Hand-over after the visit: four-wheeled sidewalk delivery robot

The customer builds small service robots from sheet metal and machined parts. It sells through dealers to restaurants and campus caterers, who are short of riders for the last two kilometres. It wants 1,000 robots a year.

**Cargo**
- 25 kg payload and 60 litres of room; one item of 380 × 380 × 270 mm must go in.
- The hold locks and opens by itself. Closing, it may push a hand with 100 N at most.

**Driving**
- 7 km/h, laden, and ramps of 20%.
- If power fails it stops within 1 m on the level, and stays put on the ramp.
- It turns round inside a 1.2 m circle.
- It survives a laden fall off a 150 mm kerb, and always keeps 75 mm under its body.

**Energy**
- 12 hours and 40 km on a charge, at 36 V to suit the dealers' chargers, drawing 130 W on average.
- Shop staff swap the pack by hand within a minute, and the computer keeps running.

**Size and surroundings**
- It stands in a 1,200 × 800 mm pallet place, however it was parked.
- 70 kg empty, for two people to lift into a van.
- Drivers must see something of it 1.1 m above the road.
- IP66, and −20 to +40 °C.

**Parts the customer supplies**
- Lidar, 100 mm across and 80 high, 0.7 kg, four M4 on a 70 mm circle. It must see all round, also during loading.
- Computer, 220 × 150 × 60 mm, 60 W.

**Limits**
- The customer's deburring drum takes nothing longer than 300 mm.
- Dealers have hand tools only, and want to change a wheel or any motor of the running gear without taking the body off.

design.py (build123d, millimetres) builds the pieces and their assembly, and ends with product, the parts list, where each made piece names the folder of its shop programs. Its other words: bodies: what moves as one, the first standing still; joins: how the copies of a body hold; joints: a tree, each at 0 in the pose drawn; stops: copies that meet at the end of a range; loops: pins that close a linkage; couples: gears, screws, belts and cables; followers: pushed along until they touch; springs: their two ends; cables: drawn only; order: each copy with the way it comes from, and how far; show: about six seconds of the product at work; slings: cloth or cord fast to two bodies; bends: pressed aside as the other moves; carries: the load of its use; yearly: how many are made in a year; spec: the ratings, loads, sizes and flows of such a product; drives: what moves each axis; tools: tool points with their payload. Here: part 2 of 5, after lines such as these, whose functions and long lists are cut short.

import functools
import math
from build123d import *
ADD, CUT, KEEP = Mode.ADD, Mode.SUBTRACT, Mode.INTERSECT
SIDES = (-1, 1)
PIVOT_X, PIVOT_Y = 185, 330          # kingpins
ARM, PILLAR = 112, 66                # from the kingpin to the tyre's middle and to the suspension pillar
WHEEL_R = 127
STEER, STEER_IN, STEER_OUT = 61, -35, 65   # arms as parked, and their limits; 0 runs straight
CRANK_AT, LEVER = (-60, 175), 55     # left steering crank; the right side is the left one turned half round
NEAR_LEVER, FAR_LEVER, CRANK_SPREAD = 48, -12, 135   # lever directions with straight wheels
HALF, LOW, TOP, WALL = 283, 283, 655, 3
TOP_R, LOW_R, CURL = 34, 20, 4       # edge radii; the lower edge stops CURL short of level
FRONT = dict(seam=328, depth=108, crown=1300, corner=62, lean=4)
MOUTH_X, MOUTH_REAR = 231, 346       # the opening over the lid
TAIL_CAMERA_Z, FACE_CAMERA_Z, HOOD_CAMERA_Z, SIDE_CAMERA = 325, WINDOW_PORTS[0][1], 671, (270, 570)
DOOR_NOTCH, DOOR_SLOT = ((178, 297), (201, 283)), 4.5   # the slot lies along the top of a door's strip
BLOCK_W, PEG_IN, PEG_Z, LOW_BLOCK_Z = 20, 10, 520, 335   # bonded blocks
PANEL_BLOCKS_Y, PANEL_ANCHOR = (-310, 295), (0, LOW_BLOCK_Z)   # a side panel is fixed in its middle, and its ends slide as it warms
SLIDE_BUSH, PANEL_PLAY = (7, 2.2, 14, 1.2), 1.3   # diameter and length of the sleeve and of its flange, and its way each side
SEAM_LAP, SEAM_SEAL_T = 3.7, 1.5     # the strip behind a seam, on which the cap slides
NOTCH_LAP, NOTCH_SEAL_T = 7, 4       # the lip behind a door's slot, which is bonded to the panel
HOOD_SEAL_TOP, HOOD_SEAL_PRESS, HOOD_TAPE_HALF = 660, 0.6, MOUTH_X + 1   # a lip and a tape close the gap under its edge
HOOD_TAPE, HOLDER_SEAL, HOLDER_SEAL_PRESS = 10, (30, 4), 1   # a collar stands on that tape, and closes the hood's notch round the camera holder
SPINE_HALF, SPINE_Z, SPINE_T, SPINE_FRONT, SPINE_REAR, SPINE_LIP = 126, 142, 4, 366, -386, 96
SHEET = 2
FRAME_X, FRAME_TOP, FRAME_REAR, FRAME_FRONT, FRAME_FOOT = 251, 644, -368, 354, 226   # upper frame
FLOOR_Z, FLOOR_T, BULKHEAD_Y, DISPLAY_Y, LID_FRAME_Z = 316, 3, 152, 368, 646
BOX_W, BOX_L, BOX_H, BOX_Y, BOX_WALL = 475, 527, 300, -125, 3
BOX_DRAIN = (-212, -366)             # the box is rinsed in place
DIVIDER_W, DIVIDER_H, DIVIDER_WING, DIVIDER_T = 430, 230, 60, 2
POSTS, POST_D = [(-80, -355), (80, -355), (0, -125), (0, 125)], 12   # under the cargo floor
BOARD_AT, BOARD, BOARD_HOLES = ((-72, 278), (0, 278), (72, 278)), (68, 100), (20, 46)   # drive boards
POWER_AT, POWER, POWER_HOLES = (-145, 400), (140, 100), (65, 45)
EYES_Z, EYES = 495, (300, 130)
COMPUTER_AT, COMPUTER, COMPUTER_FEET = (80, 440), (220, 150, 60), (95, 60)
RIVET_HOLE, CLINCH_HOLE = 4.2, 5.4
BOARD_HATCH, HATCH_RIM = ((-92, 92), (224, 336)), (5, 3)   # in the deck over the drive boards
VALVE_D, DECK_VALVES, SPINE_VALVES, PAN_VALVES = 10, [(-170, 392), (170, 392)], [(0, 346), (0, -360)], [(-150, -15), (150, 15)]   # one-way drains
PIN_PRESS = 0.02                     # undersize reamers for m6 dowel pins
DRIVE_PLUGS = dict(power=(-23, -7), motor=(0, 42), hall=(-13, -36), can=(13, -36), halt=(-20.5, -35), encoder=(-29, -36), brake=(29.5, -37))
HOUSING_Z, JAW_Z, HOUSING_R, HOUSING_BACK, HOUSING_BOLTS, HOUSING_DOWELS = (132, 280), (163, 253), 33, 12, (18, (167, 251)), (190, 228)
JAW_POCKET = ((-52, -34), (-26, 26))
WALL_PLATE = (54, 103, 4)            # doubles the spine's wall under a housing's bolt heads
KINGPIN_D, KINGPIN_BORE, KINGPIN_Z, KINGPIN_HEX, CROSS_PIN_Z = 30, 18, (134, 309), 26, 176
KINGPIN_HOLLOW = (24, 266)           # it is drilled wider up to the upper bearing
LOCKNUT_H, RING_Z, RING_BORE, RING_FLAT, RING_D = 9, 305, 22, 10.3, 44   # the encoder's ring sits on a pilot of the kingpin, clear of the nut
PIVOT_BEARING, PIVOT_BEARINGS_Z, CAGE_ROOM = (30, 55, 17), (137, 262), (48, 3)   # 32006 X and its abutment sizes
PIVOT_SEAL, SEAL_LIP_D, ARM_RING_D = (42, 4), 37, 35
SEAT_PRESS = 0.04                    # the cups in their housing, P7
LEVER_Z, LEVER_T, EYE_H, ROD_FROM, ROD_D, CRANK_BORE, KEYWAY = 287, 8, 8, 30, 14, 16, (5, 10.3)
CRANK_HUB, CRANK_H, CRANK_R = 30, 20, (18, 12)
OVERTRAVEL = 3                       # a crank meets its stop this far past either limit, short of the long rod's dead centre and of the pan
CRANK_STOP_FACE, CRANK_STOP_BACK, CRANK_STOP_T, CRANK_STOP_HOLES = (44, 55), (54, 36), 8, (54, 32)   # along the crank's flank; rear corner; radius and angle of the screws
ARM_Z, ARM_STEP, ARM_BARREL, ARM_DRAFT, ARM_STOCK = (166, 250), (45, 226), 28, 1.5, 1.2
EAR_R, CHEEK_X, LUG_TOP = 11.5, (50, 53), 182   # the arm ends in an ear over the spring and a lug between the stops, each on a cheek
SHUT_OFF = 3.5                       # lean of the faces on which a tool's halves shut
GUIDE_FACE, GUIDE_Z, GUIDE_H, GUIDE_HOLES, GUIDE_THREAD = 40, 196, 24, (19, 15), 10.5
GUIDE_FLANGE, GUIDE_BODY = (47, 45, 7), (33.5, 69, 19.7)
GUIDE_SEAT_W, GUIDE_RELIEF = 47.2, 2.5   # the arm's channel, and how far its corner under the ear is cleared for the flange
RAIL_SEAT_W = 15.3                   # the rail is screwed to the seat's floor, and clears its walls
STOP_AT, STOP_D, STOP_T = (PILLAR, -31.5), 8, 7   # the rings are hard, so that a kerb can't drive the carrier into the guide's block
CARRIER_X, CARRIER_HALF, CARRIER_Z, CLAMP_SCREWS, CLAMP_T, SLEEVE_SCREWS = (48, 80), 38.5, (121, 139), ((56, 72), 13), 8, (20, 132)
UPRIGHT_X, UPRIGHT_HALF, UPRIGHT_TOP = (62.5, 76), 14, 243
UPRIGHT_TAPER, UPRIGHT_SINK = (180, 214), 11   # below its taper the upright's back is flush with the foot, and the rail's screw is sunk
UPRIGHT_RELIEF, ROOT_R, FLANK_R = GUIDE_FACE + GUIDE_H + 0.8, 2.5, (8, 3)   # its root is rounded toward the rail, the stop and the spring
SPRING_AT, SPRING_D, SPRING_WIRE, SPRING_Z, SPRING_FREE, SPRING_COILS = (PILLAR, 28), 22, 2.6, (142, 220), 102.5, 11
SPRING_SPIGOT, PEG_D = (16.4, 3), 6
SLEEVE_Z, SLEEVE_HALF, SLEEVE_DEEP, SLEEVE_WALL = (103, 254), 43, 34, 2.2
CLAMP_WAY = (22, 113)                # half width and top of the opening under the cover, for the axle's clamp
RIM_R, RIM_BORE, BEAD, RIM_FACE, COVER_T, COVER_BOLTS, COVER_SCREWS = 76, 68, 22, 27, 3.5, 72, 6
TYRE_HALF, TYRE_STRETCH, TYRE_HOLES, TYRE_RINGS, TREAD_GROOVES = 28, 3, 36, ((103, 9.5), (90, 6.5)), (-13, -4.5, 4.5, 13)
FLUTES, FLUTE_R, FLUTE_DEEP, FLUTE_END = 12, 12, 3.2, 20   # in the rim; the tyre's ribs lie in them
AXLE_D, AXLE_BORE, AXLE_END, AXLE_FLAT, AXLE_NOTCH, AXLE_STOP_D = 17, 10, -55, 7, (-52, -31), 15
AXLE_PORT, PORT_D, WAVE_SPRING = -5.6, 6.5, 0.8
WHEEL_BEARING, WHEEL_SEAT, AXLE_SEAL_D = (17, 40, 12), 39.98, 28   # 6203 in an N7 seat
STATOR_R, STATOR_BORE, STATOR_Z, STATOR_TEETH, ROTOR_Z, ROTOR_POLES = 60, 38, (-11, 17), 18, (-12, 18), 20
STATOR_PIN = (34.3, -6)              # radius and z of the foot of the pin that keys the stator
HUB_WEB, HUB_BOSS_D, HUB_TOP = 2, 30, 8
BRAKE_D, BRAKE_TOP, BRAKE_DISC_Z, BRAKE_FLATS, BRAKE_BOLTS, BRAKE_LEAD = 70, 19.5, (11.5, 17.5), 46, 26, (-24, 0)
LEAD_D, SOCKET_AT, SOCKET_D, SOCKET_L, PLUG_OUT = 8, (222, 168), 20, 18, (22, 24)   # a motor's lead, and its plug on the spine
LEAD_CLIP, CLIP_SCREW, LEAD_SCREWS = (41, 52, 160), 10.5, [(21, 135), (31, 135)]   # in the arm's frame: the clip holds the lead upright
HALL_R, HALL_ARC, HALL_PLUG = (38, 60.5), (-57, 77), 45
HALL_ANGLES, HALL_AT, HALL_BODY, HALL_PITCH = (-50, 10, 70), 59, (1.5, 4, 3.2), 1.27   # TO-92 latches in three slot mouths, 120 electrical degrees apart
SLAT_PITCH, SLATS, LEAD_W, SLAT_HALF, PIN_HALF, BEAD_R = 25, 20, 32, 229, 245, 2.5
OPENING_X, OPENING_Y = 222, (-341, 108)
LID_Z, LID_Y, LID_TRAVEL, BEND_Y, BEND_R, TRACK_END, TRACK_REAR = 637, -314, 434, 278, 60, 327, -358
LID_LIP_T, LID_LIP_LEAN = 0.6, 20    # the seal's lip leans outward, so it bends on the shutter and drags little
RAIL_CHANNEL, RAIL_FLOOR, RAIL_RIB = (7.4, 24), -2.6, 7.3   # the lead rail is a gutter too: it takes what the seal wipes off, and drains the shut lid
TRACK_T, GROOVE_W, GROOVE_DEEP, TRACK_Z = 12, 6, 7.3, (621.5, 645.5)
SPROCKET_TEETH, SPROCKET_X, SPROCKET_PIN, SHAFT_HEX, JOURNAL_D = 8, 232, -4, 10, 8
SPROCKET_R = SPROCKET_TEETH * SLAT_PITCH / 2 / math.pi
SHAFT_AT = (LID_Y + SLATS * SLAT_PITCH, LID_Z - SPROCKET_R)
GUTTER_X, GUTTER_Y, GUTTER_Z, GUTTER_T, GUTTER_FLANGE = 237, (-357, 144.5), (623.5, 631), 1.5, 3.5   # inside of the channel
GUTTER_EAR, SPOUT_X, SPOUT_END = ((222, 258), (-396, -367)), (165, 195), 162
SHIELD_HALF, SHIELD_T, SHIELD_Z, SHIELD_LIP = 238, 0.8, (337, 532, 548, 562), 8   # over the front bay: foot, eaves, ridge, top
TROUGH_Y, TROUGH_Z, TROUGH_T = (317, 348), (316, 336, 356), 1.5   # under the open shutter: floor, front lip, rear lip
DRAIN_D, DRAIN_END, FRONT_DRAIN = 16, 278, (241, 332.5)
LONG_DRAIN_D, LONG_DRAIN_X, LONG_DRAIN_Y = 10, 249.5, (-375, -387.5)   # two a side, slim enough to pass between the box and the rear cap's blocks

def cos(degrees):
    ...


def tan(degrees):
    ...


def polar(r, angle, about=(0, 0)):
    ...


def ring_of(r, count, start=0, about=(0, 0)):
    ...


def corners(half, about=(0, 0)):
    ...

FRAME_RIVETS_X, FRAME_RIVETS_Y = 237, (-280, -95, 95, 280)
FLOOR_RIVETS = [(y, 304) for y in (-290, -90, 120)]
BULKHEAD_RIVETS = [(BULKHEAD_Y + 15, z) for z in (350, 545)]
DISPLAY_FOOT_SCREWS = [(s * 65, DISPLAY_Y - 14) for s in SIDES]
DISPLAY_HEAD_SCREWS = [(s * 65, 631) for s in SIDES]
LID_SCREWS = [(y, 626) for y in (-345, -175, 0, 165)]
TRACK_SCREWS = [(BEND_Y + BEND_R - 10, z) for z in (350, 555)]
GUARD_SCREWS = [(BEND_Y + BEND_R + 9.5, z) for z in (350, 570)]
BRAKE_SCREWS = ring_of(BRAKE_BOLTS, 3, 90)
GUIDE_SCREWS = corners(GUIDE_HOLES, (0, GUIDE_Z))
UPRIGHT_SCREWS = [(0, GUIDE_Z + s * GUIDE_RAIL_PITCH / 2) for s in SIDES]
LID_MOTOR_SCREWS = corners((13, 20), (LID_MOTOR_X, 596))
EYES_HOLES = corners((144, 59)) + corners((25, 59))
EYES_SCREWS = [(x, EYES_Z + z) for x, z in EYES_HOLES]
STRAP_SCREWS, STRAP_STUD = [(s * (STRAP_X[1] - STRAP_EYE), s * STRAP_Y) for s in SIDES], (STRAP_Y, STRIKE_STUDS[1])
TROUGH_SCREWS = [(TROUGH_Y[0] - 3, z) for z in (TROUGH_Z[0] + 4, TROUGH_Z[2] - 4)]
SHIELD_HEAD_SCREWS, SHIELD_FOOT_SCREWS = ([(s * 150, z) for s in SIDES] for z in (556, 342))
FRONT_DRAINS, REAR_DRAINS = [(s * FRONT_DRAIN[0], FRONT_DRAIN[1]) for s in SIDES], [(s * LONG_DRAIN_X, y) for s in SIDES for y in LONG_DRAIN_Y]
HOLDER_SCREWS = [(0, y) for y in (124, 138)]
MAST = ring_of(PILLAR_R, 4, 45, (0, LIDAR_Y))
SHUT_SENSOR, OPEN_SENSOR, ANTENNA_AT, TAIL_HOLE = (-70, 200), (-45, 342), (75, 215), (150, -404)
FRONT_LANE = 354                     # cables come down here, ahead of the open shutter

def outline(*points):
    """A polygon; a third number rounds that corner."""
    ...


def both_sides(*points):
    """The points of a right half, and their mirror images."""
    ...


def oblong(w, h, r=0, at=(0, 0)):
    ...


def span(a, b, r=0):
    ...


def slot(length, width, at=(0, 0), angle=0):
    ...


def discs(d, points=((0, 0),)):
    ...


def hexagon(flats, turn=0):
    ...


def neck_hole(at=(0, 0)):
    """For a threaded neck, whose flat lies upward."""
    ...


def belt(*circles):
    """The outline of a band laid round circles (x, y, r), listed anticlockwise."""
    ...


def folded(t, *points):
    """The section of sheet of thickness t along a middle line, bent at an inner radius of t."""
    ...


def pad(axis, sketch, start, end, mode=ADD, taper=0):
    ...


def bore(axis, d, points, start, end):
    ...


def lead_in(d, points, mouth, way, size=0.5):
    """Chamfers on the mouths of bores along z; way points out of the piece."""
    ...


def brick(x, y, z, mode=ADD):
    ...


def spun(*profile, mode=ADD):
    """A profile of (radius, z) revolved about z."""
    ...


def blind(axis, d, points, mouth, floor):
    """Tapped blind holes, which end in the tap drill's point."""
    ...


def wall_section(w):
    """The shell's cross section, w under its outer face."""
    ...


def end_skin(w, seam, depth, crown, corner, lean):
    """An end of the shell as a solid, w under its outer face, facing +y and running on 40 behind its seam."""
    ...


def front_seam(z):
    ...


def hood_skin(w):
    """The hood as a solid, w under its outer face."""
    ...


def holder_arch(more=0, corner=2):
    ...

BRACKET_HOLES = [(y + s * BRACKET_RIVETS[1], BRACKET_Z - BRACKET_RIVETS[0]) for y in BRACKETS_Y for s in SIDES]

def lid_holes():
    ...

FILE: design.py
def side_frame(side):
    x, mid = side * (FRAME_X + SHEET / 2), LOW + SHEET / 2
    through = side * (FRAME_X - 1), side * (FRAME_X + 3)
    with BuildPart() as p:
        pad("y", folded(SHEET, (side * FRAME_FOOT, mid), (x, mid), (x, LOW + 8)), -298, 298)
        pad("x", span((FRAME_REAR, FRAME_FRONT), (LOW + 7, FRAME_TOP), 5), side * FRAME_X, side * (FRAME_X + SHEET))
        pad("x", span((FRAME_REAR - 10, TRACK_REAR), (612, FRAME_TOP + 10), 4), *through, CUT)
        for y in ((-292, -13), (13, 140)):
            pad("x", span(y, (332, 603), 25), *through, CUT)
        pad("x", span((190, 280), (332, 590), 20), *through, CUT)
        bore("x", RIVET_HOLE, FLOOR_RIVETS + BULKHEAD_RIVETS + BRACKET_HOLES, *through)
        pad("x", lid_holes(), *through, CUT)
        bore("x", 4.5, TRACK_SCREWS + GUARD_SCREWS + TROUGH_SCREWS, *through)
        bore("x", 5.5, [PANEL_ANCHOR], *through)
        for y in PANEL_BLOCKS_Y:
            pad("x", slot(SLIDE_BUSH[0] + 2 * PANEL_PLAY, SLIDE_BUSH[0] + 0.2, (y, LOW_BLOCK_Z)), *through, CUT)
            bore("x", SLIDE_BUSH[0] + 2 * PANEL_PLAY, [(y, PEG_Z)], *through)
        bore("z", RIVET_HOLE, [(side * FRAME_RIVETS_X, y) for y in FRAME_RIVETS_Y], LOW, LOW + SHEET)
        bore("z", CLINCH_HOLE, [STRAP_SCREWS[side > 0]], LOW, LOW + SHEET)
    return p.part


def make_left_frame():
    return side_frame(-1)


def make_right_frame():
    return side_frame(1)


def make_cargo_floor():
    x, z = FRAME_X - FLOOR_T / 2, FLOOR_Z + FLOOR_T / 2
    with BuildPart() as p:
        pad("y", folded(FLOOR_T, (-x, 295), (-x, z), (x, z), (x, 295)), FRAME_REAR, 142)
        pad("z", span((-236, 236), (-380, FRAME_REAR + 10), 5), FLOOR_Z, FLOOR_Z + FLOOR_T)
        for across in ((-202, -22), (22, 202)):
            pad("z", span(across, (-90, 100), 25), FLOOR_Z, FLOOR_Z + FLOOR_T, CUT)
        for across in ((-215, -118), (-98, 98), (118, 215)):   # the way to the rear boards and steering
            pad("z", span(across, (-338, -142), 25), FLOOR_Z, FLOOR_Z + FLOOR_T, CUT)
        bore("z", DRAIN_D + 2, [BOX_DRAIN], FLOOR_Z, FLOOR_Z + FLOOR_T)
        bore("x", RIVET_HOLE, FLOOR_RIVETS, -FRAME_X, FRAME_X)
    return p.part


def make_floor_post():
    with BuildPart() as p:
        pad("z", discs(POST_D), 0, FLOOR_Z - LOW)
        chamfer(p.edges().filter_by(GeomType.CIRCLE), 0.5)
        blind("z", 4, [(0, 0)], 0, 8)
    return p.part


def make_bulkhead():
    x, y = FRAME_X - SHEET / 2, BULKHEAD_Y + SHEET / 2
    through = BULKHEAD_Y, BULKHEAD_Y + SHEET
    with BuildPart() as p:
        pad("z", folded(SHEET, (-x, y + 23), (-x, y), (x, y), (x, y + 23)), 322, 562)
        pad("y", span((-215, 215), (550, GUTTER_Z[0] - 3), 8), *through)
        pad("y", span((-150, 150), (550, 626), 4), *through)
        pad("y", span((5, 130), (392, 488), 15), *through, CUT)
        bore("y", CLINCH_HOLE, SHIELD_HEAD_SCREWS, *through)
        bore("y", 4.5, LID_MOTOR_SCREWS + corners(COMPUTER_FEET, COMPUTER_AT), *through)
        bore("y", 4.2, corners(POWER_HOLES, POWER_AT), *through)
        bore("x", RIVET_HOLE, BULKHEAD_RIVETS, -FRAME_X, FRAME_X)
    return p.part


def make_lid_frame():
    x, z, front = FRAME_X + 1.5 * SHEET, LID_FRAME_Z + SHEET / 2, DISPLAY_Y - SHEET / 2
    top = LID_FRAME_Z, LID_FRAME_Z + SHEET
    with BuildPart() as p:
        pad("y", folded(SHEET, (-x, 618), (-x, z), (x, z), (x, 618)), TRACK_REAR, 300)
        pad("z", outline(*both_sides((225, -382, 10), (x - 6, -366), (x - 6, 335, 10), (200, front - 6, 10))), *top)
        pad("x", folded(SHEET, (front - 10, z), (front, z), (front, 622)), -120, 120)
        pad("z", span((-OPENING_X, OPENING_X), OPENING_Y, 4), *top, CUT)
        pad("z", slot(84, 12, (0, FRONT_LANE)), *top, CUT)   # cable way
        bore("z", 6.6, MAST, *top)
        bore("z", 4.5, HOLDER_SCREWS, *top)
        bore("z", 8.4, [SHUT_SENSOR], *top)
        pad("x", lid_holes(), -300, 300, CUT)
        bore("y", CLINCH_HOLE, DISPLAY_HEAD_SCREWS, front - 2, front + 2)
    return p.part


def make_display_panel():
    y, z = DISPLAY_Y + SHEET / 2, LOW + SHEET / 2
    through = DISPLAY_Y, DISPLAY_Y + SHEET
    with BuildPart() as p:
        pad("x", folded(SHEET, (y - 24, z), (y, z), (y, 330)), -85, 85)
        pad("y", outline(*both_sides((85, 320), (155, 420, 10), (155, 570, 10), (85, 641, 10))), *through)
        pad("y", oblong(220, 80, 20, (0, EYES_Z)), *through, CUT)
        bore("y", 4.2, EYES_SCREWS, *through)
        pad("y", neck_hole((0, FACE_CAMERA_Z)), *through, CUT)
        bore("y", 8.4, [OPEN_SENSOR], *through)
        bore("y", 4.5, DISPLAY_HEAD_SCREWS, *through)
        bore("z", 4.5, DISPLAY_FOOT_SCREWS, LOW, LOW + SHEET)
    return p.part


def box_body(w):
    """The box as it leaves its mould, solid and w under its outer face."""
    with BuildPart() as p:
        pad("z", oblong(BOX_W - 2 * w, BOX_L - 2 * w, 10 - w), w, BOX_H - w, taper=-1)
        fillet([edge for face in p.faces().filter_by(Plane.XY) for edge in face.edges()], 8 - w)
    return p.part


def box_mouth():
    return oblong(BOX_W - 2 * BOX_WALL, BOX_L - 2 * BOX_WALL, 7)


BOX_OUTLET, OUTLET_D = (BOX_DRAIN[0], BOX_DRAIN[1] - BOX_Y), DRAIN_D - 0.4   # it grips the soft drain


def make_cargo_box():
    with BuildPart() as p:
        add(box_body(0))
        add(box_body(BOX_WALL), mode=CUT)
        pad("z", box_mouth(), BOX_H - 10, BOX_H, CUT)
        bore("z", OUTLET_D, [BOX_OUTLET], 0, BOX_WALL)
    return p.part


def make_divider():
    """It stands free on its two wings, and lifts out through the lid's opening."""
    half = (DIVIDER_W - DIVIDER_T) / 2
    with BuildPart() as p:
        pad("z", folded(DIVIDER_T, (-half, -DIVIDER_WING), (-half, 0), (half, 0), (half, DIVIDER_WING)), 0, DIVIDER_H)
        pad("y", slot(100, 30, (0, DIVIDER_H - 40)), -DIVIDER_T, DIVIDER_T, CUT)
    return p.part


# ================================================================ Pivot, arm and suspension: origin on the kingpin's axis at floor level, x outward
HOUSING_FACE = SPINE_HALF - PIVOT_X


def housing_casting(stock=0):
    """Drawn from its die along +x; stock lies on the back, top and bottom."""
    back, web, nose = HOUSING_FACE - stock, HOUSING_FACE + HOUSING_BACK, HOUSING_R + 2
    wide = lambda x: HOUSING_R / cos(1.5) - x * tan(1.5)
    rise = lambda x: (nose - x) * tan(1.5) * bool(stock) + stock
    with BuildPart() as p:
        pad("z", outline((back, -wide(back)), polar(HOUSING_R, -88.5), polar(HOUSING_R, 88.5), (back, wide(back))), 120, 300)
        pad("z", discs(2 * HOUSING_R), 120, 300)
        pad("y", outline((back, HOUSING_Z[0] - rise(back)), (nose, HOUSING_Z[0] - rise(nose)), (nose, JAW_Z[0] - nose * tan(1.5)), (web, JAW_Z[0] - web * tan(1.5), 8),
                         (web, JAW_Z[1] + web * tan(1.5), 8), (nose, JAW_Z[1] + nose * tan(1.5)), (nose, HOUSING_Z[1] + rise(nose)), (back, HOUSING_Z[1] + rise(back))), -50, 50, KEEP)
    return p.part


def housing_bolts():
    return [(s * HOUSING_BOLTS[0], z) for s in SIDES for z in HOUSING_BOLTS[1]]


def jaw_steps(way):
    """Diameter and floor of each step in the upper (1) or lower (-1) jaw: the cup's seat, the room for the cage, the seal's seat."""
    floor = PIVOT_BEARINGS_Z[1] if way > 0 else PIVOT_BEARINGS_Z[0] + PIVOT_BEARING[2]
    return [(PIVOT_BEARING[1] - SEAT_PRESS, floor), (CAGE_ROOM[0], floor - way * CAGE_ROOM[1]), (PIVOT_SEAL[0], floor - way * (CAGE_ROOM[1] + PIVOT_SEAL[1]))]


def jaw_pocket(way):
    """What the die's side core leaves hollow behind the bearing."""
    floor = jaw_steps(way)[0][1]
    with BuildPart() as p:
        pad("z", span(*JAW_POCKET, 5), floor, floor + way * 32, taper=-1.5)
    return p.part


def make_pivot_housing():
    with BuildPart() as p:
        add(housing_casting())
        bore("z", SEAL_LIP_D, [(0, 0)], *HOUSING_Z)
        for way, end in zip(SIDES, HOUSING_Z):
            add(jaw_pocket(way), mode=CUT)
            cup, cage, seal = jaw_steps(way)
            for d, floor in (cup, cage, seal):
                bore("z", d, [(0, 0)], end, floor)
            lead_in(PIVOT_BEARING[1], [(0, 0)], end, way, 0.6)
            lead_in(PIVOT_SEAL[0], [(0, 0)], cage[1], way)
        blind("x", 8, housing_bolts(), HOUSING_FACE, HOUSING_FACE + 22)
        bore("x", 6 - PIN_PRESS, [(0, z) for z in HOUSING_DOWELS], HOUSING_FACE, HOUSING_FACE + HOUSING_BACK + 1)
    return p.part


def make_wall_plate():
    """It lies on the inside of the spine's wall; its hole pattern is the same either way up."""
    (wide, high, thick), middle = WALL_PLATE, sum(HOUSING_BOLTS[1]) / 2
    with BuildPart() as p:
        pad("z", oblong(wide, high, 5), 0, thick)
        bore("z", 9, [(y, z - middle) for y, z in housing_bolts()], 0, thick)
        bore("z", 7, [(0, z - middle) for z in HOUSING_DOWELS], 0, thick)
    return p.part


def kingpin_profile():
    (low, high), seat, r = KINGPIN_Z, PIVOT_BEARINGS_Z[0], KINGPIN_D / 2
    neck, pilot = LEVER_Z + LEVER_T - 0.5, RING_BORE / 2 - 0.015
    return [(18, low), (18.5, low + 0.5), (18.5, seat), (r + 0.01, seat), (r + 0.01, seat + 17), (r - 0.01, seat + 18), (r - 0.01, neck - 0.6), (r - 0.6, neck),
            (11.4, neck), (11.4, neck + 2.5), (12.5, neck + 2.5), (12.5, RING_Z - 0.7), (11.8, RING_Z), (pilot, RING_Z), (pilot, high - 0.5), (pilot - 0.5, high)]


def make_kingpin():
    with BuildPart() as p:
        spun((KINGPIN_BORE / 2, KINGPIN_Z[0]), *kingpin_profile(), (KINGPIN_BORE / 2, KINGPIN_Z[1]))
        bore("z", KINGPIN_HOLLOW[0], [(0, 0)], KINGPIN_Z[0], KINGPIN_HOLLOW[1])
        pad("z", Sketch([Face(discs(40).wire(), [hexagon(KINGPIN_HEX).wire()])]), LEVER_Z - 1, LEVER_Z + LEVER_T, CUT)
        brick((RING_FLAT, 20), (-20, 20), (RING_Z, KINGPIN_Z[1]), CUT)
        bore("y", 8, [(0, CROSS_PIN_Z)], -20, 20)
    return p.part


SPACER = (KINGPIN_D + 0.2, ARM_RING_D, LEVER_Z - PIVOT_BEARINGS_Z[1] - PIVOT_BEARING[2])


def make_kingpin_spacer():
    with BuildPart() as p:
        pad("z", discs(SPACER[1]), 0, SPACER[2])
        bore("z", SPACER[0], [(0, 0)], 0, SPACER[2])
    return p.part


def lever_outline():
    return belt((0, 0, 22), (LEVER, 0, 12))


def lever_socket():
    return hexagon(KINGPIN_HEX + 0.04, -FAR_LEVER)


def make_lever():
    with BuildPart() as p:
        pad("z", lever_outline(), 0, LEVER_T)
        pad("z", lever_socket(), 0, LEVER_T, CUT)
        bore("z", 8, [(LEVER, 0)], 0, LEVER_T)
    return p.part


def crank_pins():
    return [polar(LEVER, 0), polar(LEVER, CRANK_SPREAD)]


def crank_outline():
    with BuildSketch() as s:
        for pin in crank_pins():
            add(belt((0, 0, CRANK_R[0]), (*pin, CRANK_R[1])))
        fillet(s.vertices().sort_by_distance((*polar(CRANK_R[0], CRANK_SPREAD / 2), 0))[0], 10)
    return s.sketch


def make_crank():
    with BuildPart() as p:
        pad("z", crank_outline(), 0, LEVER_T)
        pad("z", discs(CRANK_HUB), 0, CRANK_H)
        bore("z", CRANK_BORE, [(0, 0)], 0, CRANK_H)
        brick((0, KEYWAY[1]), (-KEYWAY[0] / 2, KEYWAY[0] / 2), (0, CRANK_H), CUT)   # keyway for a 5 mm key, DIN 6885
        bore("z", 8, crank_pins(), 0, LEVER_T)
    return p.part


def crank_stop_holes():
    return [polar(CRANK_STOP_HOLES[0], s * CRANK_STOP_HOLES[1]) for s in SIDES]


def make_crank_stop():
    """It lies along x from the crank's axis, in the sector that the crank doesn't sweep; the flank of one arm meets each slanted face."""
    free = 360 - CRANK_SPREAD - (STEER_OUT - STEER_IN) - 2 * OVERTRAVEL
    flank = free / 2 + math.degrees(math.asin((CRANK_R[0] - CRANK_R[1]) / LEVER))
    side = [*[polar(along, flank, polar(CRANK_R[0], flank - 90)) for along in CRANK_STOP_FACE], (*CRANK_STOP_BACK, 5)]
    with BuildPart() as p:
        pad("z", outline(*[(x, -y, *r) for x, y, *r in side], *side[::-1]), 0, CRANK_STOP_T)
        bore("z", 6, crank_stop_holes(), 0, CRANK_STOP_T)
    return p.part


def rod_pins():
    """The pins of the left side's short and long rods as parked: on the crank, then on the lever."""
    return [(polar(LEVER, NEAR_LEVER - STEER, CRANK_AT), polar(LEVER, NEAR_LEVER - STEER, (-PIVOT_X, PIVOT_Y))),
            (polar(LEVER, NEAR_LEVER + CRANK_SPREAD - STEER, CRANK_AT), polar(LEVER, FAR_LEVER + STEER, (-PIVOT_X, -PIVOT_Y)))]


def rod_length(k):
    """The rod ends' threads take up what is left of the distance between the pins."""
    return round(math.dist(*rod_pins()[k])) - 2 * ROD_FROM


def tie_rod(k):
    half = rod_length(k) / 2
    with BuildPart() as p:
        pad("z", discs(ROD_D), -half, half)
        chamfer(p.edges().filter_by(GeomType.CIRCLE), 0.5)
        for s in SIDES:
            blind("z", 8, [(0, 0)], s * half, s * (half - 18))
    return p.part


def make_short_rod():
    return tie_rod(0)


def make_long_rod():
    return tie_rod(1)

def arm_body():
    """As cast, with stock on its top and foot."""
    low, high, (step, shelf), (x, y) = ARM_Z[0] - ARM_STOCK, ARM_Z[1] + ARM_STOCK, ARM_STEP, SPRING_AT
    with BuildPart() as p:
        pad("z", belt((0, 0, ARM_BARREL), (x, -y, EAR_R), (x, y, EAR_R)), low, high, taper=ARM_DRAFT)
        fillet(p.faces().sort_by(Axis.Z)[-1].edges(), 5)
        pad("y", outline((step, shelf, 3), (100, shelf), (100, high + 1), (step - 1.5, high + 1)), -60, 60, CUT)
        pad("z", span((CHEEK_X[1], 100), (-60, 14), 3), LUG_TOP, high, CUT, -ARM_DRAFT)
    return p.part


def arm_cores():
    """What the die's lower half leaves hollow: a lightening pocket, and the room for guide and spring."""
    low, face, half = ARM_Z[0] - ARM_STOCK, GUIDE_FACE + 1.5, GUIDE_FLANGE[0] / 2 - 1.5
    with BuildPart() as p:
        pad("z", span((19.5, 36), (-13.5, 13.5), 5), low, ARM_Z[1] - 7, taper=ARM_DRAFT)
        pad("z", outline((face, -half, 5.5), (100, -half), (100, 60), (CHEEK_X[0], 60), (CHEEK_X[0], half, 2), (face, half, 5.5)), low, SPRING_Z[1], taper=SHUT_OFF)
        fillet([edge for roof in p.faces().filter_by(Plane.XY) if roof.center().Z > low + 1 for edge in roof.edges()], 1.5)
    return p.part


def guide_seat():
    """The channel in the arm, whose walls hold the block by its flange."""
    half, narrow, ear, top, r = GUIDE_SEAT_W / 2, GUIDE_BODY[0] / 2 + 1, SPRING_Z[1] - 0.3, GUIDE_Z + GUIDE_BODY[1] / 2 + 6, 5.5
    with BuildSketch() as s:
        add(outline((-half, 150, r), (half, 150, r), (half, ear, r), (narrow, ear), (narrow, top, r), (-half, top, r)))
        add(slot(half + GUIDE_RELIEF, 2 * r, ((half + GUIDE_RELIEF) / 2, ear - r)))
    return s.sketch


def make_arm():
    with BuildPart() as p:
        add(arm_body())
        add(arm_cores(), mode=CUT)
        brick((-50, 100), (-50, 50), ARM_Z, KEEP)
        bore("z", KINGPIN_D, [(0, 0)], *ARM_Z)
        lead_in(KINGPIN_D, [(0, 0)], ARM_Z[0], -1, 1)
        pad("x", guide_seat(), GUIDE_FACE, 100, CUT)
        blind("x", 4, GUIDE_SCREWS, GUIDE_FACE, GUIDE_FACE - GUIDE_THREAD)
        bore("z", STOP_D + 1, [STOP_AT], ARM_Z[0], LUG_TOP)
        bore("z", PEG_D, [SPRING_AT], SPRING_Z[1], ARM_STEP[1])
        bore("y", 8, [(0, CROSS_PIN_Z)], -40, 40)
    return p.part


def clamp_screws():
    return [(x, s * CLAMP_SCREWS[1]) for x in CLAMP_SCREWS[0] for s in SIDES]


def lead_screws():
    return [(s * y, z) for s in SIDES for y, z in LEAD_SCREWS]


def carrier_outline():
    (near, far), half = CARRIER_X, CARRIER_HALF
    return outline((near, -half, 3), (far, -half, 10), (far, half, 10), (near, half, 3))


def carrier_section(low=CARRIER_Z[0]):
    """The extrusion: a foot, and an upright that is relieved under the end of the rail's seat."""
    (near, far), top, (face, back), relief = CARRIER_X, CARRIER_Z[1], UPRIGHT_X, UPRIGHT_RELIEF
    return outline((near, low), (far, low), (far, UPRIGHT_TAPER[0]), (back, UPRIGHT_TAPER[1]), (back, UPRIGHT_TOP), (face, UPRIGHT_TOP), (face, top + 24), (relief, top + 4), (relief, top, ROOT_R), (near, top))


def beside_upright(side):
    near, far, foot = side * UPRIGHT_HALF, side * 48, CARRIER_Z[1]
    return outline((near, foot, FLANK_R[side > 0]), (far, foot), (far, UPRIGHT_TOP + 10), (near, UPRIGHT_TOP + 10))


def rail_seat():
    return span((-RAIL_SEAT_W / 2, RAIL_SEAT_W / 2), (CARRIER_Z[1] + 2, UPRIGHT_TOP + 8), 5.5)


def make_carrier():
    with BuildPart() as p:
        pad("y", carrier_section(), -CARRIER_HALF, CARRIER_HALF)
        pad("z", carrier_outline(), CARRIER_Z[0], UPRIGHT_TOP, KEEP)
        for s in SIDES:
            pad("x", beside_upright(s), *CARRIER_X, CUT)
        pad("x", rail_seat(), CARRIER_X[0], GUIDE_FACE + GUIDE_H, CUT)
        bore("x", 5.5, UPRIGHT_SCREWS, *UPRIGHT_X)
        bore("x", UPRIGHT_SINK, UPRIGHT_SCREWS[:1], UPRIGHT_X[1], CARRIER_X[1])
        bore("x", AXLE_STOP_D, [(0, WHEEL_R)], *CARRIER_X)
        bore("x", AXLE_D, [(0, WHEEL_R)], ARM + AXLE_END, CARRIER_X[1])   # the axle's end butts on the step
        bore("z", 6, [STOP_AT], *CARRIER_Z)
        bore("z", PEG_D, [SPRING_AT], *CARRIER_Z)
        blind("z", 5, clamp_screws(), CARRIER_Z[0], CARRIER_Z[0] + 13)
        blind("x", 4, [(s * SLEEVE_SCREWS[0], SLEEVE_SCREWS[1]) for s in SIDES], CARRIER_X[1], CARRIER_X[1] - 7.5)
        blind("x", 4, lead_screws(), CARRIER_X[0], CARRIER_X[0] + 7.5)
    return p.part


def make_lead_bracket():
    """Flat, so that it serves either hand."""
    _, y, z = LEAD_CLIP
    with BuildPart() as p:
        pad("z", outline((16, 129, 3), (y + 2, 129, 12), (y + 18, z - 8, 6), (y + 18, z + 8, 4), (y - 7, z + 8, 4), (y - 7, 140, 5), (16, 140, 3)), 0, SHEET)
        bore("z", 4.5, LEAD_SCREWS, 0, SHEET)
        bore("z", CLINCH_HOLE, [(y + CLIP_SCREW, z)], 0, SHEET)
    return p.part


def make_clamp_plate():
    """It lies in the axle's notch, and the floor of its fork holds the axle in by the collar."""
    with BuildPart() as p:
        pad("z", span((CARRIER_X[0] + 1, CARRIER_X[1] - 1), (-21, 21), 4), 0, CLAMP_T)
        pad("z", span((CARRIER_X[0] - 5, ARM + AXLE_NOTCH[0] + 0.2), (-6.5, 6.5), 1.5), 0, CLAMP_T, CUT)
        bore("z", 5.5, clamp_screws(), 0, CLAMP_T)
    return p.part


def make_spring():
    with BuildPart() as p:
        pad("z", discs(SPRING_D), 0, SPRING_Z[1] - SPRING_Z[0])
        bore("z", SPRING_D - 2 * SPRING_WIRE, [(0, 0)], 0, 100)
    return p.part


def sleeve_body(w):
    """The pillar's cover as a solid, w under its outer face; y is up, and its rim lies on z = 0."""
    (low, high), half = SLEEVE_Z, SLEEVE_HALF - w
    with BuildPart() as p:
        pad("z", outline(*both_sides((half, low + w, 24 - w), (half, high - w, 13 - w))), 0, SLEEVE_DEEP - w, taper=1)
        fillet(p.faces().sort_by(Axis.Z)[-1].edges(), 12 - w)
    return p.part


def clamp_way():
    return outline(*both_sides((CLAMP_WAY[0], 0), (CLAMP_WAY[0] + SLEEVE_DEEP * tan(SHUT_OFF), SLEEVE_DEEP)))


def make_pillar_cover():
    with BuildPart() as p:
        add(sleeve_body(0))
        add(sleeve_body(SLEEVE_WALL), mode=CUT)
        bore("z", AXLE_D + 2, [(0, WHEEL_R)], 0, SLEEVE_DEEP)
        pad("y", clamp_way(), 90, CLAMP_WAY[1], CUT)
        brick((-LEAD_D / 2 - 0.5, LEAD_D / 2 + 0.5), (90, WHEEL_R), (0, SLEEVE_DEEP), CUT)   # the motor's lead slips in from below
        bore("z", 4.5, [(s * SLEEVE_SCREWS[0], SLEEVE_SCREWS[1]) for s in SIDES], 0, SLEEVE_DEEP)
    return p.part


# ================================================================ Wheel
SEAT = BEAD - WHEEL_BEARING[2]   # the bearings' inner faces lie this far each side of the middle


def flute_spots(r):
    return ring_of(r, FLUTES, 180 / FLUTES)


def make_tyre():
    with BuildSketch(Plane.XZ) as section:
        with BuildLine():
            Polyline((84, -BEAD - 0.3), (83, -BEAD), (RIM_R - TYRE_STRETCH, -BEAD), (RIM_R - TYRE_STRETCH, BEAD), (83, BEAD), (84, BEAD + 0.3))
            for s in SIDES:
                ThreePointArc((84, s * (BEAD + 0.3)), (101, s * TYRE_HALF), (116, s * 23))
            ThreePointArc((116, -23), (WHEEL_R, 0), (116, 23))
        make_face()
        for z in TREAD_GROOVES:
            add(span((WHEEL_R - 1.5 - z * z / 58, WHEEL_R + 1), (z - 0.8, z + 0.8)), mode=CUT)
    with BuildPart() as p:
        revolve(section.sketch, Axis.Z)
        pad("z", discs(2 * FLUTE_R - 2, flute_spots(RIM_R - TYRE_STRETCH - FLUTE_DEEP + FLUTE_R - 0.2)), -BEAD, FLUTE_END - 1)   # ribs
        for k, (r, d) in enumerate(TYRE_RINGS):
            bore("z", d, ring_of(r, TYRE_HOLES, k * 180 / TYRE_HOLES), -TYRE_HALF - 1, TYRE_HALF + 1)
    return p.part


def rim_hollow():
    """The cast face inside the rim, from the bearing's boss out to the rotor's shoulder."""
    return [(25, SEAT), (25.7, RIM_FACE - 4, 2), (RIM_BORE - 3.6, RIM_FACE - 4, 2), (RIM_BORE - 3.3, ROTOR_Z[1])]


def rim_profiles():
    """The turned faces: bearing seat, rotor seat, tyre seat, and the lip for the cap."""
    seat = WHEEL_SEAT / 2
    return ([(15, BEAD), (seat, BEAD), (seat, SEAT + 0.5), (seat + 0.5, SEAT)], [(RIM_BORE, ROTOR_Z[1]), (RIM_BORE, 1 - BEAD), (RIM_BORE + 0.5, -BEAD)],
            [(RIM_R - 0.5, -BEAD), (RIM_R, 1 - BEAD), (RIM_R, BEAD)], [(79, BEAD), (79, 24.5), (80, 24.5), (80, 26), (79, RIM_FACE)])


def rim_flutes():
    """Cast into the tyre's seat, with draft."""
    with BuildPart() as p:
        pad("z", discs(2 * FLUTE_R, flute_spots(RIM_R - FLUTE_DEEP + FLUTE_R)), -BEAD - 2, FLUTE_END, taper=1)
    return p.part


def make_rim():
    bearing, rotor, tyre, lip = rim_profiles()
    with BuildPart() as p:
        spun((0, RIM_FACE), (0, BEAD + 1.5), (14.8, BEAD + 1.5), *bearing, *rim_hollow(), *rotor, *tyre, *lip)
        add(rim_flutes(), mode=CUT)
        for s in SIDES:   # the brake's disc sits on these flats
            brick((s * BRAKE_FLATS / 2, s * 30), (-15, 15), (SEAT, BRAKE_DISC_Z[1] + 1.5), CUT)
        blind("z", 4, ring_of(COVER_BOLTS, COVER_SCREWS), -BEAD, 11 - BEAD)
    return p.part


def cover_hollow():
    """The cast face inside the side cover, from the bearing's boss out to the spigot."""
    return [(25, -SEAT), (25.6, -BEAD, 2), (61.5, -BEAD, 2), (62, 6 - BEAD)]


def cover_profiles():
    """The turned faces: the seats of seal and bearing, the spigot, the O-ring's groove, the flange, and the back."""
    seat, back, spigot, seal, groove = WHEEL_SEAT / 2, -BEAD - COVER_T, RIM_BORE - 0.03, AXLE_SEAL_D / 2, RIM_BORE - 1.55
    return ([(seal, -28), (seal, -BEAD), (seat, -BEAD), (seat, -SEAT - 0.5), (seat + 0.5, -SEAT)], [(spigot - 0.5, 6 - BEAD), (spigot, 5.5 - BEAD)],
            [(spigot, 4.2 - BEAD), (groove, 4.2 - BEAD), (groove, 1.5 - BEAD), (spigot, 1.5 - BEAD)], [(spigot, -BEAD), (81, -BEAD)],
            [(81, back + 0.5), (80.5, back), (19.5, back), (17, -28)])


def make_side_cover():
    seats, *outside = cover_profiles()
    with BuildPart() as p:
        spun(*seats, *cover_hollow(), *sum(outside, []))
        bore("z", 4.5, ring_of(COVER_BOLTS, COVER_SCREWS), -BEAD - COVER_T, -BEAD)
    return p.part


def cap_faces():
    """The hub cap's outer and inner profile, from the middle to the skirt; a bead snaps behind the rim's lip."""
    outer = [(0, 32.5), (52, 32, 2), (54, 29), (57, 29), (59, 32, 2), (77, 31.5, 5), (82, 27, 3), (82.3, 22.8)]
    inner = [(0, 30.5), (50.7, 30), (52.8, RIM_FACE), (58.2, RIM_FACE), (60.2, 30), (76.2, 29.5), (80.1, 26.1), (80.15, 24.45), (79.2, 24.3), (79.2, 24), (80.3, 22.8)]
    return outer, inner


def make_hub_cap():
    outer, inner = cap_faces()
    with BuildPart() as p:
        spun(*outer, *inner[::-1])
    return p.part


def axle_profile():
    """The bearings slide on (g6), and a wave spring on the collar sets them."""
    r, collar = AXLE_D / 2 - 0.005, WAVE_SPRING - SEAT
    return [(r - 0.5, AXLE_END), (r, AXLE_END + 0.5), (r, collar), (12, collar), (12, -HUB_WEB), (11.025, -HUB_WEB), (11.025, SEAT - 1), (10.6, SEAT),
            (r, SEAT), (r, BEAD - 0.1), (r - 0.6, BEAD + 0.5)]


def make_axle():
    """The land for the stator's hub is knurled."""
    with BuildPart() as p:
        spun((AXLE_BORE / 2, AXLE_END), *axle_profile(), (0, BEAD + 0.5), (0, AXLE_PORT + 4), (AXLE_BORE / 2, AXLE_PORT + 4))
        brick((AXLE_FLAT, 20), (-20, 20), AXLE_NOTCH, CUT)
        bore("x", PORT_D, [(0, AXLE_PORT)], -20, 20)
    return p.part


def stator_hub_profiles():
    """Its bore, its hollow and its rim."""
    low, r = STATOR_Z[0], STATOR_BORE + 0.045
    return ([(11, HUB_TOP), (11, 0.5 - HUB_WEB)], [(11.5, -HUB_WEB), (STATOR_BORE - 4, -HUB_WEB), (STATOR_BORE - 4, low - 3)],
            [(STATOR_BORE + 2, low - 3), (STATOR_BORE + 2, low), (r, low), (r, HUB_TOP - 1), (r - 0.5, HUB_TOP)])


def make_stator_hub():
    with BuildPart() as p:
        spun(*sum(stator_hub_profiles(), []))
        pad("z", discs(BRAKE_D + 0.4) - discs(HUB_BOSS_D), HUB_WEB, HUB_TOP, CUT)
        bore("z", 3.4, BRAKE_SCREWS + [BRAKE_LEAD], -HUB_WEB, HUB_WEB)
        bore("y", 4, [(0, STATOR_PIN[1])], STATOR_BORE - 5, STATOR_BORE + 1)
    return p.part


def hall_outline():
    with BuildSketch() as s:
        Circle(HALL_R[1])
        Circle(HALL_R[0], mode=CUT)
        add(outline((0, 0), *[polar(200, angle) for angle in HALL_ARC]), mode=KEEP)
    return s.sketch


def hall_places():
    return [Rot(0, 0, angle) * Pos(HALL_AT, 0, 0) for angle in HALL_ANGLES]


def make_hall_board():
    with BuildPart() as p:
        pad("z", hall_outline(), 0, 1)
        bore("z", 0.75, [polar(k * HALL_PITCH, angle + 90, polar(HALL_AT, angle)) for angle in HALL_ANGLES for k in (-1, 0, 1)], 0, 1)
    return p.part


# ================================================================ Lid
SLAT_TOP, RIB_HALF = BEAD_R + 1.65, OPENING_X - 1.5   # the lead rail's rib ends short of the side seals


def slat_section(lead=False):
    """x runs forward from the rear hinge to the bead, which turns in the next slat's socket. The lead rail has a bead at each edge."""
    pitch = LEAD_W if lead else SLAT_PITCH
    top, neck = SLAT_TOP, pitch - 5
    with BuildSketch() as s:
        add(outline((neck - 1.4, top), (neck - 1.4, -0.65), (pitch, -0.65), (pitch, 0.65), (neck, 0.65), (neck, top, 1)))
        add(discs(2 * BEAD_R, [(pitch, 0)]))
        if lead:
            (rear, front), under = RAIL_CHANNEL, RAIL_FLOOR - 1.3
            add(discs(2 * BEAD_R))
            add(span((0, rear), (-0.65, 0.65)))
            add(span((BEAD_R + 0.3, rear), (top - 1.4, top)))
            add(outline((rear - 1.4, under, 1), (neck - 1.4, under, 1), (neck - 1.4, top), (front, top), (front, RAIL_FLOOR), (rear, RAIL_FLOOR), (rear, RAIL_RIB), (rear - 1.4, RAIL_RIB)))
        else:
            add(span((0, neck - 1.4), (top - 1.4, top)))
            Circle(top)
            Circle(BEAD_R + 0.25, mode=CUT)
            add(outline((0, 0), polar(6, 160), polar(6, 195), polar(6, 225)), mode=CUT)
            add(outline((9.2, top), (10, top - 0.4), (10.8, top)), mode=CUT)
    return s.sketch


def slat_notch(lead, side):
    """Only the beads run on into the tracks."""
    near, far, root, end = BEAD_R - 0.1 if lead else -12, (LEAD_W if lead else SLAT_PITCH) - BEAD_R + 0.1, side * SLAT_HALF, side * (PIN_HALF + 6)
    return outline((end, near), (root, near, 2.5), (root, far, 2.5), (end, far))


def slat(lead):
    with BuildPart() as p:
        pad("x", slat_section(lead), -PIN_HALF, PIN_HALF)
        for s in SIDES:
            pad("z", slat_notch(lead, s), -5, RAIL_RIB, CUT)
            if lead:
                brick((s * RIB_HALF, s * PIN_HALF), (0, RAIL_CHANNEL[1]), (SLAT_TOP, RAIL_RIB), CUT)
    return p.part


def make_slat():
    return slat(False)


def make_lead_rail():
    return slat(True)


RAIL_R = BEND_R - BEAD_R - 0.05   # the face that the beads ride on, in the bend
BEND_AT = (BEND_Y, LID_Z - BEND_R)


def lid_way(radius, rear, low=TRACK_END):
    """All that lies inside the lid's way out to that radius."""
    return outline((rear, low), (BEND_Y + radius, low), (BEND_Y + radius, BEND_AT[1] + radius, radius), (rear, BEND_AT[1] + radius))


def track_outline():
    low, high = TRACK_Z
    y, z = SHAFT_AT
    with BuildSketch() as s:
        add(lid_way(RAIL_R + GROOVE_W - 0.3, TRACK_REAR))
        add(span((TRACK_REAR, BEND_Y), (low, high)))
        add(outline((FRAME_REAR, 300), (BEND_Y + 42, 300), (BEND_Y + 42, z - 14, 30), (y - 12, z - 14, 8), (y - 26, low, 8), (FRAME_REAR, low)), mode=CUT)
    return s.sketch


def track_groove(low=TRACK_END):
    rear = LID_Y - LEAD_W
    return lid_way(RAIL_R + GROOVE_W, rear, low) - lid_way(RAIL_R, FRAME_REAR, low) + discs(GROOVE_W, [(rear, BEND_AT[1] + RAIL_R + GROOVE_W / 2)])


GUTTER_SLOT = (2, 3.2, GUTTER_Z[1] - GUTTER_T / 2, GUTTER_Y[1] + 6)   # width, depth, height and front end of the slot for the gutter's flange


def track(side):
    inner = side * (FRAME_X - TRACK_T)
    with BuildPart() as p:
        pad("x", track_outline(), inner, side * FRAME_X)
        pad("x", track_groove(), inner, inner + side * GROOVE_DEEP, CUT)
        wide, deep, z, front = GUTTER_SLOT
        pad("x", slot(600, wide, (front + wide / 2 - 300, z)), inner, inner + side * deep, CUT)
        bore("x", JOURNAL_D + 0.1, [SHAFT_AT], inner, side * FRAME_X)
        bore("x", 4, LID_SCREWS + TRACK_SCREWS, inner, side * FRAME_X)
    return p.part


def make_left_track():
    return track(-1)


def make_right_track():
    return track(1)


def make_track_guard():
    """The outer wall of the bend and the drop, which comes off to clear a jam."""
    with BuildPart() as p:
        pad("z", outline((BEND_Y + 0.5, TRACK_END), (FRAME_FRONT, TRACK_END), (FRAME_FRONT, TRACK_Z[1], 60), (BEND_Y + 0.5, TRACK_Z[1])), -TRACK_T / 2, TRACK_T / 2)
        pad("z", lid_way(RAIL_R + GROOVE_W + 0.2, 0), -TRACK_T, TRACK_T, CUT)
        pad("z", span((TROUGH_Y[1] - TROUGH_T - 0.5, FRAME_FRONT + 10), (TROUGH_Z[0], TROUGH_Z[1] + 3), 4), -TRACK_T, TRACK_T, CUT)   # clears the trough's lip
        bore("z", 4, GUARD_SCREWS, -TRACK_T, TRACK_T)
    return p.part


def gutter_plan(w, spout_end=SPOUT_END + 30):
    """The gutter's outer edge, w outside its channel: two spouts ahead, and two ears behind for the drains."""
    (rear, front), ((near, far), (back, neck)), (a, b) = GUTTER_Y, GUTTER_EAR, SPOUT_X
    return outline(*both_sides((a - w, front + w, 9 - w), (a - w, spout_end), (b + w, spout_end), (b + w, front + w, 9 - w), (GUTTER_X + w, front + w, 6 + w), (GUTTER_X + w, neck + w, 9 - w),
                               (far + w, neck + w, 8 + w), (far + w, back - w, 11 + w), (near - w, back - w, 8 + w), (near - w, rear - w, 9 - w)))


def gutter_mouth(w):
    """The way down into the box, w inside the channel's inner wall."""
    return span((w - OPENING_X - GUTTER_T, OPENING_X + GUTTER_T - w), (OPENING_Y[0] - GUTTER_T + w, OPENING_Y[1] + GUTTER_T - w), 8 - w)


def gutter_channel(w):
    """The channel as a solid, w outside its wetted face."""
    floor, top = GUTTER_Z
    with BuildPart() as p:
        pad("z", gutter_plan(w), top, floor - w, taper=3)
        pad("z", gutter_mouth(w), top, floor - w, CUT, -3)
        fillet([edge for edge in p.faces().sort_by(Axis.Z)[0].edges() if edge.center().Y < SPOUT_END + 25], 1.5 + w)
    return p.part


def gutter_flange():
    return gutter_plan(GUTTER_T + GUTTER_FLANGE, SPOUT_END)


def make_gutter():
    top = GUTTER_Z[1]
    with BuildPart() as p:
        add(gutter_channel(GUTTER_T))
        pad("z", gutter_flange() - gutter_mouth(GUTTER_T + 1), top - GUTTER_T, top)
        add(gutter_channel(0), mode=CUT)
        brick((-300, 300), (SPOUT_END, 300), (600, 650), CUT)
        bore("z", LONG_DRAIN_D + 0.1, REAR_DRAINS, 600, top)
    return p.part


SHIELD_Y = (BULKHEAD_Y + SHEET + SHIELD_T / 2, TROUGH_Y[0] + TROUGH_T + SHIELD_T / 2)


def make_drip_shield():
    """Roof and front wall of the electronics bay; it leads the gutter's spouts and the shutter's drip into the trough."""
    (rear, front), (foot, eaves, ridge, top), t = SHIELD_Y, SHIELD_Z, SHIELD_T
    roof = Plane((0, rear, ridge), x_dir=(-1, 0, 0), z_dir=(0, front - rear, eaves - ridge))
    length, lip = math.hypot(front - rear, ridge - eaves), SHIELD_HALF - t / 2
    with BuildPart() as p:
        pad("x", folded(t, (rear, top), (rear, ridge), (front, eaves), (front, foot)), 3 - SHIELD_HALF, SHIELD_HALF - 3)
        extrude(roof.offset(3) * folded(t, (-lip, SHIELD_LIP), (-lip, 0), (lip, 0), (lip, SHIELD_LIP)), length - 6, dir=roof.z_dir)
        bore("y", 4.5, SHIELD_HEAD_SCREWS, rear - t, rear + t)
        bore("y", 4.5, SHIELD_FOOT_SCREWS, front - t, front + t)
    return p.part


def trough_section():
    (rear, front), (floor, lip, top), t = TROUGH_Y, TROUGH_Z, TROUGH_T
    channel = outline((rear - 3, floor), (front, floor, 2), (front, lip), (front - t, lip), (front - t, floor + t), (rear + t, floor + t), (rear + t, top), (rear - 3, top),
                      (rear - 3, top - 7), (rear, top - 7), (rear, floor + 7), (rear - 3, floor + 7))
    return channel + [oblong(7, 8, 2, at) for at in TROUGH_SCREWS] - discs(3.3, TROUGH_SCREWS)


def make_trough():
    """Its ends are bedded in sealer on the side frames."""
    with BuildPart() as p:
        pad("x", trough_section(), -FRAME_X, FRAME_X)
        for s in SIDES:
            bore("x", 4, TROUGH_SCREWS, s * FRAME_X, s * (FRAME_X - 12))
        bore("y", CLINCH_HOLE, SHIELD_FOOT_SCREWS, TROUGH_Y[0], TROUGH_Y[0] + TROUGH_T)
        bore("z", DRAIN_D + 0.1, FRONT_DRAINS, TROUGH_Z[0], TROUGH_Z[0] + TROUGH_T)
    return p.part


def sprocket_socket():
    return hexagon(SHAFT_HEX - 0.06)


def sprocket_blank():
    """Its flanks are involutes of the pitch circle, set back by the bead."""
    flank = [polar(SPROCKET_R * math.radians(a) - BEAD_R - 0.25, a - 90, polar(SPROCKET_R, a)) for a in (10, 20, 30, 40, 50)]
    with BuildSketch() as gap:
        with BuildLine():
            for s in SIDES:
                Spline([(x, s * y) for x, y in flank])
            Polyline(flank[-1], (SPROCKET_R + 15, 0), (flank[-1][0], -flank[-1][1]))
            ThreePointArc(flank[0], (SPROCKET_R - BEAD_R - 0.4, 0), (flank[0][0], -flank[0][1]))
        make_face()
    with BuildSketch() as teeth:
        Circle(SPROCKET_R + 8)
        with PolarLocations(0, SPROCKET_TEETH):
            add(gap.sketch, mode=CUT)
    with BuildPart() as p:
        pad("z", teeth.sketch, 0, 3.5)
        pad("z", discs(16), 0, -8, taper=1)
        pad("z", discs(SHAFT_HEX - 0.7), 3.5, -8, CUT, -1)
    return p.part


def make_sprocket():
    with BuildPart() as p:
        add(sprocket_blank())
        pad("z", sprocket_socket(), -8, 4, CUT)
        bore("y", 3, [(0, SPROCKET_PIN)], -9, 9)
    return p.part


SHAFT_HALF, SHAFT_SHOULDER = FRAME_X - 1, FRAME_X - TRACK_T - 0.8
SHAFT_PINS = [(0, s * (SPROCKET_X + SPROCKET_PIN)) for s in SIDES]


def make_lid_shaft():
    with BuildPart() as p:
        pad("z", discs(JOURNAL_D), -SHAFT_HALF, SHAFT_HALF)
        chamfer(p.edges().filter_by(GeomType.CIRCLE), 0.5)
        pad("z", hexagon(SHAFT_HEX), -SHAFT_SHOULDER, SHAFT_SHOULDER)
        bore("y", 3, SHAFT_PINS, -SHAFT_HEX, SHAFT_HEX)
    return p.part


# ================================================================ Boards
def board(size, holes):
    with BuildPart() as p:
        pad("z", oblong(*size), 0, 1.6)
        bore("z", 3.2, holes, 0, 1.6)
    return p.part


def make_drive_board():
    with BuildPart() as p:
        add(board(BOARD, corners(BOARD_HOLES)))
        bore("z", 1.8, [(DRIVE_PLUGS[name][0] + x, DRIVE_PLUGS[name][1] - 5.6) for name, x in (("power", 5.3), ("motor", 8.2))], 0, 1.6)   # pegs of the Mega-Fit plugs
    return p.part


def make_power_board():
    return board(POWER, corners(POWER_HOLES))


def make_eye_board():
    return board(EYES, EYES_HOLES)


# ================================================================ Bought parts
HEADS = {"ISO4762": {3: (5.5, 3), 4: (7, 4), 5: (8.5, 5), 6: (10, 6), 8: (13, 8)}, "ISO7380": {3: (5.7, 1.65), 4: (7.6, 2.2), 5: (9.5, 2.75), 6: (10.5, 3.3), 8: (14, 4.4)}}


def make_screw(standard, d, length):
    across, high = HEADS[standard][d]
    crown = [(across / 2, 0.9 * high), (0.45 * across, high)] if standard == "ISO4762" else [(across / 2, 0.15 * high), (0.4 * across, 0.62 * high), (0.24 * across, high)]
    with BuildPart() as p:
        spun((0, -length), (0.38 * d, -length), (d / 2, 0.12 * d - length), (d / 2, 0), (across / 2, 0), *crown, (0, high))
        pad("z", hexagon(0.62 * d), high, 0.45 * high, CUT)
    return p.part


def make_tapping_screw():
    with BuildPart() as p:
        spun((0, -13), (0.4, -13), (2.1, -10), (2.1, 0), (4, 0), (4, 1.6), (2.6, 3.1), (0, 3.1))
    return p.part


def make_rivet(grip):
    with BuildPart() as p:
        spun((0, 2.4), (2, 1.8), (3.5, 0), (2, 0), (2, -grip), (3.5, -grip), (2, -grip - 1.8), (0, -grip - 2.4))
    return p.part


def make_ring(inner, outer, high):
    with BuildPart() as p:
        pad("z", discs(outer), 0, high)
        if inner:
            bore("z", inner, [(0, 0)], 0, high)
    return p.part


def make_nut(d, flats, high):
    with BuildPart() as p:
        pad("z", hexagon(flats), 0, high)
        bore("z", d, [(0, 0)], 0, high)
    return p.part


def make_insert_nut():
    with BuildPart() as p:
        add(make_nut(6, 10, 5.2))
        add(make_ring(6, 9.4, 7))
    return p.part


def make_clinch_nut():
    with BuildPart() as p:
        spun((2, -0.9), (CLINCH_HOLE / 2, -0.9), (CLINCH_HOLE / 2, 0), (3.95, 0), (3.95, 2), (2, 2))
    return p.part


def make_lid_seal():
    """A frame under the edge of the opening; its lip bears on the shutter."""
    grown = lambda by: span((-OPENING_X - by, OPENING_X + by), (OPENING_Y[0] - by, OPENING_Y[1] + by))
    lip = LID_Z + SLAT_TOP - LID_FRAME_Z - 0.45
    with BuildPart() as p:
        pad("z", grown(7), 0, -1.5)
        pad("z", grown(LID_LIP_T), -1.5, lip, taper=-LID_LIP_LEAN)
        pad("z", grown(0), 0, -1.5, CUT)
        pad("z", grown(0), -1.5, lip, CUT, -LID_LIP_LEAN)
    return p.part


def make_seam_seal(side, seam):
    """It is bonded behind the panel's end, and presses on the cap; seam gives the seam's y at a height."""
    low, high = LOW + 3, TOP + 5
    with BuildPart() as p:
        pad("y", wall_section(WALL - 0.3) - wall_section(WALL + SEAM_SEAL_T), -340, 340)
        pad("x", outline((seam(low) - SEAM_LAP, low), (seam(low) + SEAM_LAP, low), (seam(high) + SEAM_LAP, high), (seam(high) - SEAM_LAP, high)), side * (MOUTH_X + 12), side * 300, KEEP)
    return p.part


def make_hood_seal():
    """It is bonded inside the hood's edge, from one end of the hood's tape round to the other, and presses on the side panels and the front cap."""
    with BuildPart() as p:
        add(hood_skin(WALL))
        add(hood_skin(WALL + SEAM_SEAL_T), mode=CUT)
        brick((-300, 300), (50, 450), (600, HOOD_SEAL_TOP), KEEP)
        brick((-HOOD_TAPE_HALF, HOOD_TAPE_HALF), (50, 200), (600, 700), CUT)
        pad("y", wall_section(HOOD_SEAL_PRESS), 50, front_seam(TOP), CUT)
        add(end_skin(HOOD_SEAL_PRESS, **FRONT).split(Plane.ZX.offset(front_seam(TOP))), mode=CUT)
    return p.part


def make_holder_seal():
    (wide, thick), rear = HOLDER_SEAL, OPENING_Y[1]
    with BuildPart() as p:
        pad("y", holder_arch(thick) - holder_arch(), rear, rear + wide)
        brick((-50, 50), (rear, rear + wide), (600, LID_FRAME_Z + SHEET + HOOD_TAPE), CUT)
        add(Pos(0, -HOLDER_SEAL_PRESS, HOLDER_SEAL_PRESS) * hood_skin(WALL), mode=KEEP)
    return p.part

def make_slot_seal():
    """It carries the panel's curl on behind the door's notch, and presses on the deck."""
    (_, high), (half, _) = DOOR_NOTCH
    with BuildPart() as p:
        pad("y", wall_section(WALL) - wall_section(WALL + NOTCH_SEAL_T), -half - NOTCH_LAP, half + NOTCH_LAP)
        brick((HALF - LOW_R, HALF), (-300, 300), (LOW - CURL, high + NOTCH_LAP), KEEP)
    return p.part


def make_slide_bush():
    """The screw clamps it on the block, and the frame slides under its flange."""
    d, length, flange, thick = SLIDE_BUSH
    with BuildPart() as p:
        spun((2.6, 0), (d / 2, 0), (d / 2, length), (flange / 2, length), (flange / 2, length + thick), (2.6, length + thick))
    return p.part


def make_hatch_rim():
    (across, along), (wide, high) = BOARD_HATCH, HATCH_RIM
    with BuildPart() as p:
        pad("z", span((across[0] - wide, across[1] + wide), (along[0] - wide, along[1] + wide), 10 + wide) - span(across, along, 10), 0, high)
    return p.part


def make_drain_valve():
    """It is pushed in from below, and its umbrella opens outward."""
    r = VALVE_D / 2 + 0.15
    with BuildPart() as p:
        spun((r - 1.2, SHEET), (r, SHEET), (r, 0), (8, 0), (7.5, -1.2), (3, -2.4), (0, -2.4), (0, -1), (r - 1.2, -1))
    return p.part


def make_stopper():
    r = DRAIN_D / 2 - 0.8
    with BuildPart() as p:
        spun((0, -8), (r - 0.6, -8), (r, -6), (r, 0), (r + 3.5, 0), (r + 3.5, 2), (0, 2))
    return p.part
